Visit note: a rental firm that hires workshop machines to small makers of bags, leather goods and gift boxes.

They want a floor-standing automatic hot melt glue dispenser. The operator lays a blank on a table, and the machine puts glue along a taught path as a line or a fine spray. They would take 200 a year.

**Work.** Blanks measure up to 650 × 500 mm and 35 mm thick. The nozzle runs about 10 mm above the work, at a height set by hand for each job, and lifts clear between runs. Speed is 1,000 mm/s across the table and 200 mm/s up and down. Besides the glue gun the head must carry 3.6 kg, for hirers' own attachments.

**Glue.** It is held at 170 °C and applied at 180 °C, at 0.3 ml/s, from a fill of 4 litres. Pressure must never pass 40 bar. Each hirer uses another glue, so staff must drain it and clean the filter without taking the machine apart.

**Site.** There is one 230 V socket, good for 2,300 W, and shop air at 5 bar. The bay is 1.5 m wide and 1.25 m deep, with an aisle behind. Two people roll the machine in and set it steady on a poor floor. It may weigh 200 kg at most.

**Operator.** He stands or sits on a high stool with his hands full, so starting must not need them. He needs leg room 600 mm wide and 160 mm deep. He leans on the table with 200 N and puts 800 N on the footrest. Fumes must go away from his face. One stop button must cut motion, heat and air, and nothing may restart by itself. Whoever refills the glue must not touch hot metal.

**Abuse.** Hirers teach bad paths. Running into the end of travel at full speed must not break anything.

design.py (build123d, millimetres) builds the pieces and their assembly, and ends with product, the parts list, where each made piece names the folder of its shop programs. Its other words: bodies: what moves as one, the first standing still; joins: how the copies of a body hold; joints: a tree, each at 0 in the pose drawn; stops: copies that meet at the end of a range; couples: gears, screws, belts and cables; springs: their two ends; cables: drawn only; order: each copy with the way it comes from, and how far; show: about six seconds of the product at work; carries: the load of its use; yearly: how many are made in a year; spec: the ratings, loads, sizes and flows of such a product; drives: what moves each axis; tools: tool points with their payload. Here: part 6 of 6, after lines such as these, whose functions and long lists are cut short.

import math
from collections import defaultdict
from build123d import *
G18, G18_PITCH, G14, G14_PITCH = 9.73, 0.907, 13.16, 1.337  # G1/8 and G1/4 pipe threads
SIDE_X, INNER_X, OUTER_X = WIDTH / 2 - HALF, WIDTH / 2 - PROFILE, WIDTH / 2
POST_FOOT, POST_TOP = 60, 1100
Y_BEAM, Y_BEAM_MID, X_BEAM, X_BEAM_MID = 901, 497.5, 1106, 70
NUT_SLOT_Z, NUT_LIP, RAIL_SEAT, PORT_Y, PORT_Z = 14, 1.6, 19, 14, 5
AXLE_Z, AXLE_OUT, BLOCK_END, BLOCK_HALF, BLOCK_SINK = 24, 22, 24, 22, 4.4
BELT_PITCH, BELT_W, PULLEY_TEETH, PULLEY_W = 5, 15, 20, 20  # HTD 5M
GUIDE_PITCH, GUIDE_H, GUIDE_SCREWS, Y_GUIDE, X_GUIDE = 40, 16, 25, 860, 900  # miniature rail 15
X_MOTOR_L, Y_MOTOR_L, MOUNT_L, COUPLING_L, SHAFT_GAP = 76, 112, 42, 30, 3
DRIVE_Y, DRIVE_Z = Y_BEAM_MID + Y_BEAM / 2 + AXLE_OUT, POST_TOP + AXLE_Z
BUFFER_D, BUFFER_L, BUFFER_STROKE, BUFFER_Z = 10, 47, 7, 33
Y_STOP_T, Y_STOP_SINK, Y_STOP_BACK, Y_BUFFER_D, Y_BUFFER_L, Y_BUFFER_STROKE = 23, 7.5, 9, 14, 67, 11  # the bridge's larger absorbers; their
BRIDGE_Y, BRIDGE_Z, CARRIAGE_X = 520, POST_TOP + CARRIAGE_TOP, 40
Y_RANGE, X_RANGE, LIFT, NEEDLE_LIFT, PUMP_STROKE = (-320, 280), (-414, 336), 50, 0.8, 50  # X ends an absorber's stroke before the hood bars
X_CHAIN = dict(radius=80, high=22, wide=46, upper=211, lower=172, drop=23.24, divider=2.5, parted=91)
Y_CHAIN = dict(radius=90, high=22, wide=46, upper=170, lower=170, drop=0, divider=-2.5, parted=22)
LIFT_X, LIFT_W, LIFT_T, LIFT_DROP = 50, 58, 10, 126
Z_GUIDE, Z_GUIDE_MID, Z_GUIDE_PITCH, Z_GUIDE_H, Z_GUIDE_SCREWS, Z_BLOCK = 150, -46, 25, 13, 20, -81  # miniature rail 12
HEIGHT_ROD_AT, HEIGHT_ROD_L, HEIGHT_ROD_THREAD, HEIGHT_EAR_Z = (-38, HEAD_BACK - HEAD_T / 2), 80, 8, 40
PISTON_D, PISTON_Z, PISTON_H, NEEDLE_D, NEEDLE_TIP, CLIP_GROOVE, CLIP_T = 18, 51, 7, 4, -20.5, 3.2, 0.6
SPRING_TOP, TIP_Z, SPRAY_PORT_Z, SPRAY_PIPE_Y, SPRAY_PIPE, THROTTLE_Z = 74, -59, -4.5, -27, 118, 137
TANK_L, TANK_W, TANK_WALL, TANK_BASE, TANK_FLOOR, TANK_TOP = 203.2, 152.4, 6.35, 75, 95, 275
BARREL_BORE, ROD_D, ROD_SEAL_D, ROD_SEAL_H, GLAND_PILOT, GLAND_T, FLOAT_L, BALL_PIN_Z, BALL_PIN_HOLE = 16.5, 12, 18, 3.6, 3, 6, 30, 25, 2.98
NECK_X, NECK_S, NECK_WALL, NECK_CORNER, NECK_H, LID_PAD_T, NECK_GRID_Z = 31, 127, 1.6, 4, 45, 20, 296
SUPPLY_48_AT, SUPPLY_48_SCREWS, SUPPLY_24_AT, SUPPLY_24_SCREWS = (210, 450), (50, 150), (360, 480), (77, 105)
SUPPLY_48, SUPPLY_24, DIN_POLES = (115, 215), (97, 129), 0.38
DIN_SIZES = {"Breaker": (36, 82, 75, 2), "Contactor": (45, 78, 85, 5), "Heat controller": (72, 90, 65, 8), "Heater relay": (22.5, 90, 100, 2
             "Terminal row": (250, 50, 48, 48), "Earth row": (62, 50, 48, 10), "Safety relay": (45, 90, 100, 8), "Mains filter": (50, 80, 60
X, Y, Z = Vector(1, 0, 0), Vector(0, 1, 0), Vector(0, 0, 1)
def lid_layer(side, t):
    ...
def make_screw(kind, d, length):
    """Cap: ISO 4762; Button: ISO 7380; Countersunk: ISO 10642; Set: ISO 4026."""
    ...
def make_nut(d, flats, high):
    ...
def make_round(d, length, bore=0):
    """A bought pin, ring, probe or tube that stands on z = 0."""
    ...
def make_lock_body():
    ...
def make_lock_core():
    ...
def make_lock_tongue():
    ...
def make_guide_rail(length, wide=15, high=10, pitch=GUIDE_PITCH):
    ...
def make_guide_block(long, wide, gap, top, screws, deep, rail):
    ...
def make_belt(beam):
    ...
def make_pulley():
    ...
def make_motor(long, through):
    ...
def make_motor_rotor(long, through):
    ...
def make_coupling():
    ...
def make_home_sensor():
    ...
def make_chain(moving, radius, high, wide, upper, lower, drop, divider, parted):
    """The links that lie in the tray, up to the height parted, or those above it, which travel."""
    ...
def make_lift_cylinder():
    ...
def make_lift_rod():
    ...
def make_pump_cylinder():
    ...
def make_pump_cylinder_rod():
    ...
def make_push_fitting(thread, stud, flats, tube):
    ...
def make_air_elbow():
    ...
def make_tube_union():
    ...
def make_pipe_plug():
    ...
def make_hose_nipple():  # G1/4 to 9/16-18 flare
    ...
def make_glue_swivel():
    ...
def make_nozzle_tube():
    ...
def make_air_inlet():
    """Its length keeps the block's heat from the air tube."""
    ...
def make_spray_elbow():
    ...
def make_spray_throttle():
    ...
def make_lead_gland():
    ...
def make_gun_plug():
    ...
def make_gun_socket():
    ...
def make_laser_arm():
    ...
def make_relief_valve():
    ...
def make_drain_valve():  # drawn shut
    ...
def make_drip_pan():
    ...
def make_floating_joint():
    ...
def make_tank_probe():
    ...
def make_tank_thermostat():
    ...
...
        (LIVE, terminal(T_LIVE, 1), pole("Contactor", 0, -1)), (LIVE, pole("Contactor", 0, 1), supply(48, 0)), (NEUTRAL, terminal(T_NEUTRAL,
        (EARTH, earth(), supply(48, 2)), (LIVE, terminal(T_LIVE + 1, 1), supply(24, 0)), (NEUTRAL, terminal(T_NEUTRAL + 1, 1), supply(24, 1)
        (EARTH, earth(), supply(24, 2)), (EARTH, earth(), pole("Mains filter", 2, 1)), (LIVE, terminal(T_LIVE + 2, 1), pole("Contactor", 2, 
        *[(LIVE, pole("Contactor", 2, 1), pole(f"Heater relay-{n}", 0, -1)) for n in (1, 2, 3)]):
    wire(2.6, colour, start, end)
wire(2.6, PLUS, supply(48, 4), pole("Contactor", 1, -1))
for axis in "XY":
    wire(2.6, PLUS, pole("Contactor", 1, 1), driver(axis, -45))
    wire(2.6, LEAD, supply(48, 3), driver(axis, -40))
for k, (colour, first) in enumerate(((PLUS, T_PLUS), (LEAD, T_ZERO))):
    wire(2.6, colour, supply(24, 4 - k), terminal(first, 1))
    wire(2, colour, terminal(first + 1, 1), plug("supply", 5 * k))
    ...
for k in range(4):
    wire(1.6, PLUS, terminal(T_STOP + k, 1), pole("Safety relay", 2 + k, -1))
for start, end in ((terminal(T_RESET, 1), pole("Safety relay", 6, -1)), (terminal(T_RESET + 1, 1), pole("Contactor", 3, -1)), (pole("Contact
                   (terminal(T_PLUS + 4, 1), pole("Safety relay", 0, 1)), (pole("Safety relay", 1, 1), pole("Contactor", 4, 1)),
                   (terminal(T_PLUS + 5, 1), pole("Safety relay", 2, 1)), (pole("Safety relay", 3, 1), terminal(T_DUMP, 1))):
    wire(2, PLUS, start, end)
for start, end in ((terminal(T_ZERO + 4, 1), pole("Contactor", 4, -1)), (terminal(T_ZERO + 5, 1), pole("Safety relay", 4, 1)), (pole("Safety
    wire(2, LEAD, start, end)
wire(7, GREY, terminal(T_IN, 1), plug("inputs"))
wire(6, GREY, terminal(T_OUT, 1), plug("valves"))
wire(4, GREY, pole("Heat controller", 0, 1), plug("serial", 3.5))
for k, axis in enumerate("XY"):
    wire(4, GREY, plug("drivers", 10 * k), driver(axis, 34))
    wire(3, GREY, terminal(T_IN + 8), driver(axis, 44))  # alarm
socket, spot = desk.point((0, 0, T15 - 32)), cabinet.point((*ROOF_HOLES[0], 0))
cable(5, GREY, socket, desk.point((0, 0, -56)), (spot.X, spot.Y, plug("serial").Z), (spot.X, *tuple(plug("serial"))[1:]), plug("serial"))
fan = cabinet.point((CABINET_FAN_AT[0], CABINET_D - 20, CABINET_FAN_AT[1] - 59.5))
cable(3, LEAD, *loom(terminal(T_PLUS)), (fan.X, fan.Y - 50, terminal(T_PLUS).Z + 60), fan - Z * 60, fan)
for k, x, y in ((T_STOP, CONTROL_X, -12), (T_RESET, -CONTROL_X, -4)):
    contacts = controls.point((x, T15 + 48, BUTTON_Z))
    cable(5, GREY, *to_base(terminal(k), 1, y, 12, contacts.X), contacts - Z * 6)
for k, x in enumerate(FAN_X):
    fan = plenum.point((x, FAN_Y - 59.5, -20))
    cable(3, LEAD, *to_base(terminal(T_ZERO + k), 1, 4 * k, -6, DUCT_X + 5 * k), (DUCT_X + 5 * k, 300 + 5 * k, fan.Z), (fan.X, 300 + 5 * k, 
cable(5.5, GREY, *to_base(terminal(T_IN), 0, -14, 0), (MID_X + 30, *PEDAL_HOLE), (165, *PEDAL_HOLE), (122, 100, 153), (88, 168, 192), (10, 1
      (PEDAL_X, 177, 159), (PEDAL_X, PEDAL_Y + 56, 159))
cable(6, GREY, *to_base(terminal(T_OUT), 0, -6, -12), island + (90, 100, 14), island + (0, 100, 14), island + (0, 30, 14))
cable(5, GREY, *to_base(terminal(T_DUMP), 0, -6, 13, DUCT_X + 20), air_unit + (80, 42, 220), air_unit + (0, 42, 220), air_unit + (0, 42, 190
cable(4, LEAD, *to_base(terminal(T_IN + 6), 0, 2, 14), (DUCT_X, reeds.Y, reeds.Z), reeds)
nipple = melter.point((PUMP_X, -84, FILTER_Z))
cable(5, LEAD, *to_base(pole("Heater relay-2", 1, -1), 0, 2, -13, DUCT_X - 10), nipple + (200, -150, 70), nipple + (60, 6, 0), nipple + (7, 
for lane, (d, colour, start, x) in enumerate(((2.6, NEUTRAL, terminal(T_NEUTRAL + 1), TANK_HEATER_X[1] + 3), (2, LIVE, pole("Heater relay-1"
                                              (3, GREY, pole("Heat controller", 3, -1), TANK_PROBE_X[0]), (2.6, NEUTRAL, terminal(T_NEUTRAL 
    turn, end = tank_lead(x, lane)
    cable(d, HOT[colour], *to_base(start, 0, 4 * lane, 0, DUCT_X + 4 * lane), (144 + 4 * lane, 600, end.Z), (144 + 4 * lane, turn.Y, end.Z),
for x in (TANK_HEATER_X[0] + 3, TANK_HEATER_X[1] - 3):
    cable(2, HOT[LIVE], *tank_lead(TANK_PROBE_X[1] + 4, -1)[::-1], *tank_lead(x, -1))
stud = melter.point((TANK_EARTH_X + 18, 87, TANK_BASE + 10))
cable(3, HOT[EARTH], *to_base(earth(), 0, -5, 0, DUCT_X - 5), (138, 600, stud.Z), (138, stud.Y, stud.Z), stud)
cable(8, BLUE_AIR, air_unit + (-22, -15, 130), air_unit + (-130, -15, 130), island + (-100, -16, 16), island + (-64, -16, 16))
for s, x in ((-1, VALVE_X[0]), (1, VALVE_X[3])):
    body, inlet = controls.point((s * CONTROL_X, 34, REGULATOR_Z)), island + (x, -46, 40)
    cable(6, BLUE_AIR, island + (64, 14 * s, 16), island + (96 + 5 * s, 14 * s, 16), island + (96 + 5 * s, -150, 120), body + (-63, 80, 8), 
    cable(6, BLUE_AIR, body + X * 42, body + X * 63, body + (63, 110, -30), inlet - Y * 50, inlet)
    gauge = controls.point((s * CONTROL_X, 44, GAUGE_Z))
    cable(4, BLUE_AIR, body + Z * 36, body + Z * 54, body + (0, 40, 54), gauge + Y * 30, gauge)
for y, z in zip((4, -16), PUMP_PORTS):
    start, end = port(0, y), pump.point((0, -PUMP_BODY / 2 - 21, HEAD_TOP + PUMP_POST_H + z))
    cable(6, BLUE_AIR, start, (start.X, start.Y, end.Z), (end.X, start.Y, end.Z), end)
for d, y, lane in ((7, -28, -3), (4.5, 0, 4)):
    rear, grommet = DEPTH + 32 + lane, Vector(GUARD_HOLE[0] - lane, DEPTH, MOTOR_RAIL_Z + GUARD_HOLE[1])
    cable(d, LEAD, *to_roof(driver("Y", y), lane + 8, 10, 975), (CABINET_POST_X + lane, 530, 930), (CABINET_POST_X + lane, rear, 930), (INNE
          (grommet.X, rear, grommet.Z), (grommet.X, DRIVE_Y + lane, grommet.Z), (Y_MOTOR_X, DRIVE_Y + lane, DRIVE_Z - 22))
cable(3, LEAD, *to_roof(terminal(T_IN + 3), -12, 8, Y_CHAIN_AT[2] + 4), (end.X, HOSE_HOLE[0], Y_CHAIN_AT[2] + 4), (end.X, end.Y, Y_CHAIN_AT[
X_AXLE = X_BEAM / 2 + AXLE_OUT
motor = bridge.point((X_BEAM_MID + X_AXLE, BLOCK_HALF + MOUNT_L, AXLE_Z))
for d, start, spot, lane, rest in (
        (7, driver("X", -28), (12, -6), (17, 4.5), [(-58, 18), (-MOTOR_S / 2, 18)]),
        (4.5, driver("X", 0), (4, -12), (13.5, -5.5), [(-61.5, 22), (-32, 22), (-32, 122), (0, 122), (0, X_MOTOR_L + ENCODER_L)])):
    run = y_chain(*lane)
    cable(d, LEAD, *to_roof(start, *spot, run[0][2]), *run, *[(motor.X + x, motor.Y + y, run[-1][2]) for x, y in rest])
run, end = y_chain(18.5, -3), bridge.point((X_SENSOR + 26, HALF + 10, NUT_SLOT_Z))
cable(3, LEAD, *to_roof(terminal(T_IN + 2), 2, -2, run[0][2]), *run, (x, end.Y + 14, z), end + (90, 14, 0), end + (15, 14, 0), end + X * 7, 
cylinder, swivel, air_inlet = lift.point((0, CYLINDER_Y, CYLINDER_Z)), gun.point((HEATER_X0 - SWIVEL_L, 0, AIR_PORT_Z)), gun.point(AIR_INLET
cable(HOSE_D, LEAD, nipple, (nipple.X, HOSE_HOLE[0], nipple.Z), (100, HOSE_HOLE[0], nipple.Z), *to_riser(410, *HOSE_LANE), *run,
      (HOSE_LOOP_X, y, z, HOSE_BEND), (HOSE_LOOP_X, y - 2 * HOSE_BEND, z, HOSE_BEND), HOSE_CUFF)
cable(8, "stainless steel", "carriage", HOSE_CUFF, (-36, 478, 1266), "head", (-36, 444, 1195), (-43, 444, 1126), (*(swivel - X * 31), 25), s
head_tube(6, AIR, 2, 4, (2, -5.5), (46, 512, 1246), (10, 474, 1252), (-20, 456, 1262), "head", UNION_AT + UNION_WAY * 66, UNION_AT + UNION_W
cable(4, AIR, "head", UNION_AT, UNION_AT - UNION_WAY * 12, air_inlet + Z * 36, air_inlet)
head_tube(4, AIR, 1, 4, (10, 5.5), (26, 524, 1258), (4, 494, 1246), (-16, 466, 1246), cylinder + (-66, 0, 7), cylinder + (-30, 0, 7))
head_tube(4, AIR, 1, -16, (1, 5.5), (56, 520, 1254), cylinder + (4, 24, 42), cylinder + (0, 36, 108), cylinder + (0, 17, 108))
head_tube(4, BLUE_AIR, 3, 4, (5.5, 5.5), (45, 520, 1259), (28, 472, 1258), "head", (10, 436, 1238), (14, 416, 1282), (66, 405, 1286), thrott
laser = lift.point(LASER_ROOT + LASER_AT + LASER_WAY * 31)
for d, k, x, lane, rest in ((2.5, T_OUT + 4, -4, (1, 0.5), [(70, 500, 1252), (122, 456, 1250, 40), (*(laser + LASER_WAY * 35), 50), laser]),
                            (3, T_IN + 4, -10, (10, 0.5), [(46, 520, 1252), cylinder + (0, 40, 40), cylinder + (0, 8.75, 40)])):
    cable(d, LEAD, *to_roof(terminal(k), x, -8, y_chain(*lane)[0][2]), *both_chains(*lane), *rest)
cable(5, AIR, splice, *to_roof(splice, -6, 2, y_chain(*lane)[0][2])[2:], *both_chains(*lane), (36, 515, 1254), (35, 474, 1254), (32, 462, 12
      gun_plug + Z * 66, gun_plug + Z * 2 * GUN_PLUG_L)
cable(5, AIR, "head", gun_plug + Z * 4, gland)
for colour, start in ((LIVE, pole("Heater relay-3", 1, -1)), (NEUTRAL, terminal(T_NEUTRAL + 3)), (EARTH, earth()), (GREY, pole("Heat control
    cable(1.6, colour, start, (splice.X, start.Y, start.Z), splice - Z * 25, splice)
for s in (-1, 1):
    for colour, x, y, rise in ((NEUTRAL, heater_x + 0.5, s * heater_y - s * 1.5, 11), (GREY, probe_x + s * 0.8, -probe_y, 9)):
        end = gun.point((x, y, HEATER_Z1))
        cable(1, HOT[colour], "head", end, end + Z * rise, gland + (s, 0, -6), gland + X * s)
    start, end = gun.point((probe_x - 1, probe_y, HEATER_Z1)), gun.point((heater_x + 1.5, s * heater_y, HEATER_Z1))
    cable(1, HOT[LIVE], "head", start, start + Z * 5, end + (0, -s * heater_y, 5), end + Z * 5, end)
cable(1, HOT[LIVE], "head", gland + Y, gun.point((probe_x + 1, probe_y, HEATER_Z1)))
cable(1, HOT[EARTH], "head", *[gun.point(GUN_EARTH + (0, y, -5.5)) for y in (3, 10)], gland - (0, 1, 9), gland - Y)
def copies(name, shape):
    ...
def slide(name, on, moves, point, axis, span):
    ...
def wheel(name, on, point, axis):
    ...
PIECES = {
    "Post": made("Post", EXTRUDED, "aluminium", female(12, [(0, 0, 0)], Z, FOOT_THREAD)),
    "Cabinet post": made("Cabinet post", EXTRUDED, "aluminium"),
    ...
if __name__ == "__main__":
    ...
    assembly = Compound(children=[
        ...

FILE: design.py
        *copies("Lock body", make_lock_body()),  # Lock body
        *copies("Lock core", make_lock_core()),  # Lock core
        *copies("Lock nut", make_nut(19, 22, 4)),  # Lock nut
        *copies("Lock tongue", make_lock_tongue()),  # Lock tongue
        *copies("Y guide rail", make_guide_rail(Y_GUIDE)),  # Y guide rail
        *copies("Y guide block", make_guide_block(58.8, 32, 4, GUIDE_H, GUIDE_SCREWS, 4, (15, 10))),  # Y guide block
        *copies("X guide rail", make_guide_rail(X_GUIDE)),  # X guide rail
        *copies("X guide block", make_guide_block(58.8, 32, 4, GUIDE_H, GUIDE_SCREWS, 4, (15, 10))),  # X guide block
        *copies("Z guide rail", make_guide_rail(Z_GUIDE, 12, 8, Z_GUIDE_PITCH)),  # Z guide rail
        *copies("Z guide block", make_guide_block(45.4, 27, 3, Z_GUIDE_H, Z_GUIDE_SCREWS, 3.5, (12, 8))),  # Z guide block
        *copies("Y belt", make_belt(Y_BEAM)),  # Y belt
        *copies("X belt", make_belt(X_BEAM)),  # X belt
        *copies("Pulley", make_pulley()),  # Pulley
        *copies("Y motor", make_motor(Y_MOTOR_L, True)),  # Y motor
        *copies("Y motor rotor", make_motor_rotor(Y_MOTOR_L, True)),  # Y motor rotor
        *copies("X motor", make_motor(X_MOTOR_L, False)),  # X motor
        *copies("X motor rotor", make_motor_rotor(X_MOTOR_L, False)),  # X motor rotor
        *copies("Coupling", make_coupling()),  # Coupling

        *copies("Home sensor", make_home_sensor()),  # Home sensor
        *copies("Y chain lower run", make_chain(False, **Y_CHAIN)),  # Y chain lower run
        *copies("Y chain upper run", make_chain(True, **Y_CHAIN)),  # Y chain upper run
        *copies("X chain lower run", make_chain(False, **X_CHAIN)),  # X chain lower run
        *copies("X chain upper run", make_chain(True, **X_CHAIN)),  # X chain upper run
        *copies("Lift cylinder", make_lift_cylinder()),  # Lift cylinder
        *copies("Lift rod", make_lift_rod()),  # Lift rod
        *copies("Pump cylinder", make_pump_cylinder()),  # Pump cylinder
        *copies("Pump cylinder rod", make_pump_cylinder_rod()),  # Pump cylinder rod
        *copies("Air fitting", make_push_fitting(G18, 6, 14, 6)),  # Air fitting
        *copies("Large air fitting", make_push_fitting(G14, 8, 17, 6)),  # Large air fitting
        *copies("Small air fitting", make_push_fitting(5, 4, 9, 4)),  # Small air fitting
        *copies("Small air elbow", make_air_elbow()),  # Small air elbow
        *copies("Tube union", make_tube_union()),  # Tube union
        *copies("Pipe plug", make_pipe_plug()),  # Pipe plug
        *copies("Hose nipple", make_hose_nipple()),  # Hose nipple
        *copies("Glue swivel", make_glue_swivel()),  # Glue swivel
        *copies("Spray elbow", make_spray_elbow()),  # Spray elbow
        *copies("Spray throttle", make_spray_throttle()),  # Spray throttle
        *copies("Lead gland", make_lead_gland()),  # Lead gland
        *copies("Gun plug", make_gun_plug()),  # Gun plug
        *copies("Gun socket", make_gun_socket()),  # Gun socket
        *copies("Air inlet", make_air_inlet()),  # Air inlet
        *copies("Riser plug", make_screw("Set", 6, 6)),  # Riser plug
        *copies("Height rod", make_round(4, HEIGHT_ROD_L)),  # Height rod
        *copies("Buffer nut", make_nut(BUFFER_D, 13, 3)),  # Buffer nut
        *copies("Y buffer nut", make_nut(Y_BUFFER_D, 19, 6)),  # Y buffer nut
        *copies("Rod seal", make_round(ROD_SEAL_D, ROD_SEAL_H, ROD_D - 0.02)),  # Rod seal
        *copies("Floating joint", make_floating_joint()),  # Floating joint
        *copies("Drain valve", make_drain_valve()),  # Drain valve
        *copies("Drip pan", make_drip_pan()),  # Drip pan
        *copies("Lid pad", lid_layer(NECK_S - 9, LID_PAD_T)),  # Lid pad
        *copies("Tank probe", make_tank_probe()),  # Tank probe
        *copies("Tank thermostat", make_tank_thermostat()),  # Tank thermostat
        *copies("Earth row", make_din_unit(*DIN_SIZES["Earth row"])),  # Earth row
        *copies("Safety relay", make_din_unit(*DIN_SIZES["Safety relay"])),  # Safety relay
        *copies("Laser arm", make_laser_arm()),  # Laser arm
        *copies("Laser pointer", make_round(10, 62)),  # Laser pointer
        *copies("Relief valve", make_relief_valve()),  # Relief valve
        *copies("Tank jacket", make_tank_jacket()),  # Tank jacket
        *copies("Lid knob", make_lid_knob()),  # Lid knob
        *copies("Filter screen", make_round(12, 68, 10)),  # Filter screen
        *copies("Nozzle tube", make_nozzle_tube()),  # Nozzle tube
        *copies("Tank heater", make_round(12.5, 140)),  # Tank heater
        *copies("Gun heater", make_round(6, 60)),  # Gun heater
        *copies("Temperature probe", make_round(4, 25)),  # Temperature probe
        *copies("Thermal cut-out", make_round(6.5, 25)),  # Thermal cut-out
        *copies("Regulator", make_regulator()),  # Regulator
        *copies("Regulator nut", make_regulator_nut()),  # Regulator nut
        *copies("Gauge case", make_gauge_case()),  # Gauge case
        *copies("Gauge dial", make_gauge_dial()),  # Gauge dial
        *copies("Gauge pointer", make_gauge_pointer()),  # Gauge pointer
        *copies("Gauge glass", make_round(40, 1.5)),  # Gauge glass
        *copies("Valve island", make_valve_island()),  # Valve island
        *copies("Air service unit", make_air_unit()),  # Air service unit
        *copies("Start collar", make_button_collar()),  # Start collar
        *copies("Start cap", make_start_cap()),  # Start cap
        *copies("Start contacts", make_contact_block(30, 40, 48)),  # Start contacts
        *copies("Stop collar", make_button_collar()),  # Stop collar
        *copies("Stop cap", make_stop_cap()),  # Stop cap
        *copies("Stop contacts", make_contact_block(30, 40, 48)),  # Stop contacts
        *copies("Main switch front", make_switch_front()),  # Main switch front
        *copies("Main switch dial", make_switch_dial()),  # Main switch dial
        *copies("Main switch contacts", make_contact_block(48, 48, 62)),  # Main switch contacts
        *copies("Screen case", make_screen_case()),  # Screen case
        *copies("Screen foil", make_screen_foil()),  # Screen foil
        *copies("Screen glass", make_screen_glass()),  # Screen glass
        *copies("Pedal base", make_pedal_base()),  # Pedal base
        *copies("Pedal treadle", make_pedal_treadle()),  # Pedal treadle
        *copies("Fan frame", make_fan_frame()),  # Fan frame
        *copies("Fan impeller", make_fan_impeller()),  # Fan impeller
        *copies("Mains inlet", make_mains_inlet()),  # Mains inlet
        *copies("Stepper driver", make_driver()),  # Stepper driver
        *copies("Drive supply", make_supply(*SUPPLY_48, SUPPLY_48_SCREWS, 4, 5)),  # Drive supply
        *copies("Control supply", make_supply(*SUPPLY_24, SUPPLY_24_SCREWS, 3, 3)),  # Control supply
        *copies("DIN rail", make_din_rail()),  # DIN rail
        *copies("Breaker", make_din_unit(*DIN_SIZES["Breaker"])),  # Breaker
        *copies("Contactor", make_din_unit(*DIN_SIZES["Contactor"])),  # Contactor
        *copies("Heat controller", make_din_unit(*DIN_SIZES["Heat controller"])),  # Heat controller
        *copies("Heater relay", make_din_unit(*DIN_SIZES["Heater relay"])),  # Heater relay
        *copies("Terminal row", make_din_unit(*DIN_SIZES["Terminal row"])),  # Terminal row
        *copies("Mains filter", make_din_unit(*DIN_SIZES["Mains filter"])),  # Mains filter
        *copies("Toothed washer", make_round(8, 0.5, 4.3)),  # Toothed washer
        *copies("Earth terminal", make_ring_terminal(4)),  # Earth terminal
        *copies("Frame earth terminal", make_ring_terminal(5)),  # Frame earth terminal
        *copies("Earth block", make_earth_block()),  # Earth block
        *copies("Contact washer", make_round(12, 1, 5.3)),  # Contact washer
        *copies("Button screw M8x20", make_screw("Button", 8, 20)),  # Button screw M8x20
        *copies("Button screw M8x16", make_screw("Button", 8, 16)),  # Button screw M8x16
        *copies("Cap screw M8x35", make_screw("Cap", 8, 35)),  # Cap screw M8x35
        *copies("Button screw M5x12", make_screw("Button", 5, 12)),  # Button screw M5x12
        *copies("Button screw M5x20", make_screw("Button", 5, 20)),  # Button screw M5x20
        *copies("Button screw M4x12", make_screw("Button", 4, 12)),  # Button screw M4x12
        *copies("Button screw M3x6", make_screw("Button", 3, 6)),  # Button screw M3x6
        *copies("Button screw M4x6", make_screw("Button", 4, 6)),  # Button screw M4x6
        *copies("Set screw M3x4", make_screw("Set", 3, 4)),  # Set screw M3x4
        *copies("Button screw M4x8", make_screw("Button", 4, 8)),  # Button screw M4x8
        *copies("Cap screw M5x50", make_screw("Cap", 5, 50)),  # Cap screw M5x50
        *copies("Cap screw M5x100", make_screw("Cap", 5, 100)),  # Cap screw M5x100
        *copies("Cap screw M5x45", make_screw("Cap", 5, 45)),  # Cap screw M5x45
        *copies("Countersunk screw M5x16", make_screw("Countersunk", 5, 16)),  # Countersunk screw M5x16
        *copies("Cap screw M4x14", make_screw("Cap", 4, 14)),  # Cap screw M4x14
        *copies("Cap screw M3x10", make_screw("Cap", 3, 10)),  # Cap screw M3x10
        *copies("Set screw M4x8", make_screw("Set", 4, 8)),  # Set screw M4x8
        *copies("Button screw M4x10", make_screw("Button", 4, 10)),  # Button screw M4x10
        *copies("Cap screw M4x50", make_screw("Cap", 4, 50)),  # Cap screw M4x50
        *copies("Cap screw M3x16", make_screw("Cap", 3, 16)),  # Cap screw M3x16
        *copies("Cap screw M3x25", make_screw("Cap", 3, 25)),  # Cap screw M3x25
        *copies("Button screw M3x10", make_screw("Button", 3, 10)),  # Button screw M3x10
        *copies("Cap screw M3x8", make_screw("Cap", 3, 8)),  # Cap screw M3x8
        *copies("Cap screw M3x12", make_screw("Cap", 3, 12)),  # Cap screw M3x12
        *copies("Button screw M4x14", make_screw("Button", 4, 14)),  # Button screw M4x14
        *copies("Countersunk screw M3x8", make_screw("Countersunk", 3, 8)),  # Countersunk screw M3x8
        *copies("Button screw M4x16", make_screw("Button", 4, 16)),  # Button screw M4x16
        *copies("Cap screw M4x30", make_screw("Cap", 4, 30)),  # Cap screw M4x30
        *copies("Cap screw M4x12", make_screw("Cap", 4, 12)),  # Cap screw M4x12
        *copies("Button screw M5x16", make_screw("Button", 5, 16)),  # Button screw M5x16
        *copies("Button screw M4x20", make_screw("Button", 4, 20)),  # Button screw M4x20
        *copies("Cap screw M5x25", make_screw("Cap", 5, 25)),  # Cap screw M5x25
        *copies("Cap screw M3x20", make_screw("Cap", 3, 20)),  # Cap screw M3x20
        *copies("Set screw M5x25", make_screw("Set", 5, 25)),  # Set screw M5x25
        *copies("Button screw M5x14", make_screw("Button", 5, 14)),  # Button screw M5x14
        *copies("Cap screw M3x30", make_screw("Cap", 3, 30)),  # Cap screw M3x30
        *copies("Cap screw M4x35", make_screw("Cap", 4, 35)),  # Cap screw M4x35
        *copies("Button screw M3x8", make_screw("Button", 3, 8)),  # Button screw M3x8
        *copies("Button screw M3x4", make_screw("Button", 3, 4)),  # Button screw M3x4
        *copies("Button screw M5x35", make_screw("Button", 5, 35)),  # Button screw M5x35
        *copies("Cap screw M4x18", make_screw("Cap", 4, 18)),  # Cap screw M4x18
        *copies("Cap screw M4x20", make_screw("Cap", 4, 20)),  # Cap screw M4x20
    ])

IDLER_Y, TURN_PER_MM = 2 * Y_BEAM_MID - DRIVE_Y, 360 / (BELT_PITCH * PULLEY_TEETH)

product = {
    "name": "Three-axis hot melt glue gantry",
    "yearly": 200,
    "pieces": PIECES,
    "bodies": dict(BODIES),

    # Set screws, the seal bush, the pump rod and screws on moving links without a locking nut are set in thread locker
    "joins": JOINS,
    "joints": [
        slide("Y", "frame", "bridge", (SIDE_X, BRIDGE_Y, POST_TOP + RAIL_SEAT + 5), Y, Y_RANGE),
        slide("X", "bridge", "carriage", (CARRIAGE_X, BRIDGE_Y, BRIDGE_Z + RAIL_SEAT + 5), X, X_RANGE),
        slide("Z", "carriage", "head", lift.point((0, -LIFT_T - 4, Z_BLOCK)), Z, (0, LIFT)),
        slide("needle", "head", "needle", gun.point((0, 0, PISTON_Z)), Z, (0, NEEDLE_LIFT)),
        slide("pump", "frame", "pump", pump.point((0, 0, TANK_TOP)), Z, (0, PUMP_STROKE)),
        wheel("Y drive", "frame", (0, DRIVE_Y, DRIVE_Z), -X),
        wheel("Y idler left", "frame", (-SIDE_X, IDLER_Y, DRIVE_Z), -X),
        wheel("Y idler right", "frame", (SIDE_X, IDLER_Y, DRIVE_Z), -X),
        wheel("X drive", "bridge", (X_BEAM_MID + X_AXLE, BRIDGE_Y, BRIDGE_Z + AXLE_Z), Y),
        wheel("X idler", "bridge", (X_BEAM_MID - X_AXLE, BRIDGE_Y, BRIDGE_Z + AXLE_Z), Y),
        *JOINTS,
    ],
    "couples": [
        {"follows": "Y drive", "drive": "Y", "ratio": TURN_PER_MM, "between": ["Pulley-4", "Belt jaw-4"], "belt": "Y belt-2"},
        {"follows": "Y idler left", "drive": "Y drive", "between": ["Pulley-1", "Pulley-2"], "belt": "Y belt-1"},
        {"follows": "Y idler right", "drive": "Y drive", "between": ["Pulley-3", "Pulley-4"], "belt": "Y belt-2"},
        {"follows": "X drive", "drive": "X", "ratio": TURN_PER_MM, "between": ["Pulley-6", "Belt jaw-6"], "belt": "X belt-1"},
        {"follows": "X idler", "drive": "X drive", "between": ["Pulley-5", "Pulley-6"], "belt": "X belt-1"},
    ],
    "stops": [
        *STOPS,  # the controller's limits lie 3 mm inside; at full speed the bridge brings 10 J to two absorbers of 14.7 J, the carriage 4 J to one of 5.9 J
        {"joint": "Z", "at": 0, "between": [height_nuts[0], "Cylinder mount-1"]},
        {"joint": "Z", "at": LIFT, "between": ["Lift rod-1", "Lift cylinder-1"]},
        {"joint": "needle", "at": 0, "between": ["Needle-1", "Nozzle-1"]},
        {"joint": "needle", "at": NEEDLE_LIFT, "between": ["Needle-1", lift_stop]},
        {"joint": "pump", "at": 0, "between": ["Pump cylinder rod-1", "Pump cylinder-1"]},
        {"joint": "pump", "at": PUMP_STROKE, "between": ["Pump cylinder rod-1", "Pump cylinder-1"]},
    ],
    # The spring shuts the needle with 75 N against 50 N of glue at 40 bar; air at 5 bar lifts it with 120 N.
    "springs": [{"copy": "Needle spring-1", "from": ["head", gun.point((0, 0, SPRING_TOP))], "to": ["needle", gun.point((0, 0, PISTON_Z + PISTON_H))]}],
    # Belt axes: half the holding torque (rated) and all of it (peak) over the pitch radius. Cylinders: 70% and all of the force at 5 bar.
    "drives": [
        {"joint": "Y", "by": ["Y motor-1", "Y motor rotor-1"], "rated": 94, "peak": 188, "speed": 1000},
        {"joint": "X", "by": ["X motor-1", "X motor rotor-1"], "rated": 60, "peak": 119, "speed": 1000},
        {"joint": "Z", "by": ["Lift cylinder-1", "Lift rod-1"], "rated": 63, "peak": 90, "speed": 200},
        {"joint": "needle", "by": ["Valve body-1", "Needle piston-1"], "rated": 84, "peak": 120, "speed": 80},
        {"joint": "pump", "by": ["Pump cylinder-1", "Pump cylinder rod-1"], "rated": 240, "peak": 345, "speed": 60},  # at 5 bar: down 5.7 ml at 35.6 bar, up 5 ml at 34.3 bar
    ],
    "tools": [{"on": "Nozzle tube-1", "at": gun.point((0, 0, TIP_Z)), "payload_kg": 3.6}],
    # Supply rails
    #   230 V 10 A: C20 inlet, main switch, 16 A residual-current breaker, filter, fused terminals; 1.5 mm2 cores.
    #       Earth: inlet to the earth row; a lead and a clamp each for mounting plate, shell, door, frame, floor, melter guard, tank, hose, gun, chain tray,
    #       bridge tray, filter and both supplies. Hood and shield are bolted to the bridge tray, bare metal to bare metal.
    #   48 V 7.3 A: drive supply, switched on both sides by the contactor; 1.5 mm2 to each driver.
    #   24 V 4.5 A: control supply; board, screen, heat controller, safety relay, valves, fans, sensors and laser take 3 A.
    # Loads
    #   X and Y motor, 4.2 A: a 6 A closed-loop driver each; 4 x 0.75 mm2 motor cable (7) and encoder cable (4.5), X through the Y chain.
    #       Step, direction and enable: the board's "drivers" plug. Both axes are level and have no brake; a pilot check valve holds the lift.
    #   Pump, lift, needle and spray valve, 3 W each, and laser: the board's "valves" outputs, by the terminal row.
    #   Home sensors, reed switches of lift and pump, pressure switch, drivers' alarms, start button, pedal: the board's "inputs", by the terminal row.
    #   Tank 1200 W, hose 250 W, gun 200 W: behind the contactor, a solid-state relay each, worked by the heat controller from a Pt100;
    #       in the live core, a bolt-on thermostat at the tank and thermal fuses in hose and gun.
    #   Three table fans and the cabinet fan, 7 W each: two-core leads from the 24 V terminals. Screen: 24 V and RS-485 from the "serial" plug.
    #   Stop button: its two contacts drop the safety relay, and with it the dump valve (air) at once and the contactor (48 V, heaters) 0.5 s later;
    #       a third output tells the board at once, which brakes both axes meanwhile.
    #       Releasing it, or mains coming back, starts nothing: the relay resets only on a press of Start, and a second press starts the cycle.
    "cables": CABLES,
    "order": filled(shop.steps),
    "show": [
        {"move": {"Z": LIFT}, "seconds": 0.3},
        {"move": {"X": -230, "Y": -290}, "seconds": 0.7},
        {"move": {"Z": 0}, "seconds": 0.3},
        {"move": {"needle": NEEDLE_LIFT}, "seconds": 0.1},
        {"move": {"X": 230, "pump": 3}, "seconds": 0.9, "steady": True},
        {"move": {"Y": 90, "pump": 6}, "seconds": 0.8, "steady": True},
        {"move": {"X": -230, "pump": 9}, "seconds": 0.9, "steady": True},
        {"move": {"Y": -290, "pump": 12}, "seconds": 0.8, "steady": True},
        {"move": {"needle": 0}, "seconds": 0.1},
        {"move": {"Z": LIFT}, "seconds": 0.3},
        {"move": {"X": 0, "Y": 0}, "seconds": 0.7},
        {"move": {"Z": 0}, "seconds": 0.3},
    ],
    "carries": [{"on": ["Table sheet-1"], "newtons": 200}, {"on": ["Foot mat-1"], "newtons": 800}],
    "spec": {
        "grams": 170000,
        "volts": 230,
        "watts": 2300,
        "hot": {"Tank heater-1": 170, "Tank heater-2": 170, "Gun heater-1": 180, "Gun heater-2": 180},
        "flows": [
            {"of": "hot melt glue", "bar": 40, "in": list(pump.point((0, 9, TANK_TOP + 19))), "out": list(nipple + Y * 2), "bore": 4},
            {"of": "hot melt glue", "bar": 40, "in": list(swivel + X * 2), "out": list(gun.point((0, 0, TIP_Z + 1))), "open": {"needle": NEEDLE_LIFT},
             "shut": {"needle": 0}, "bore": 0.5},
        ],
    },
}
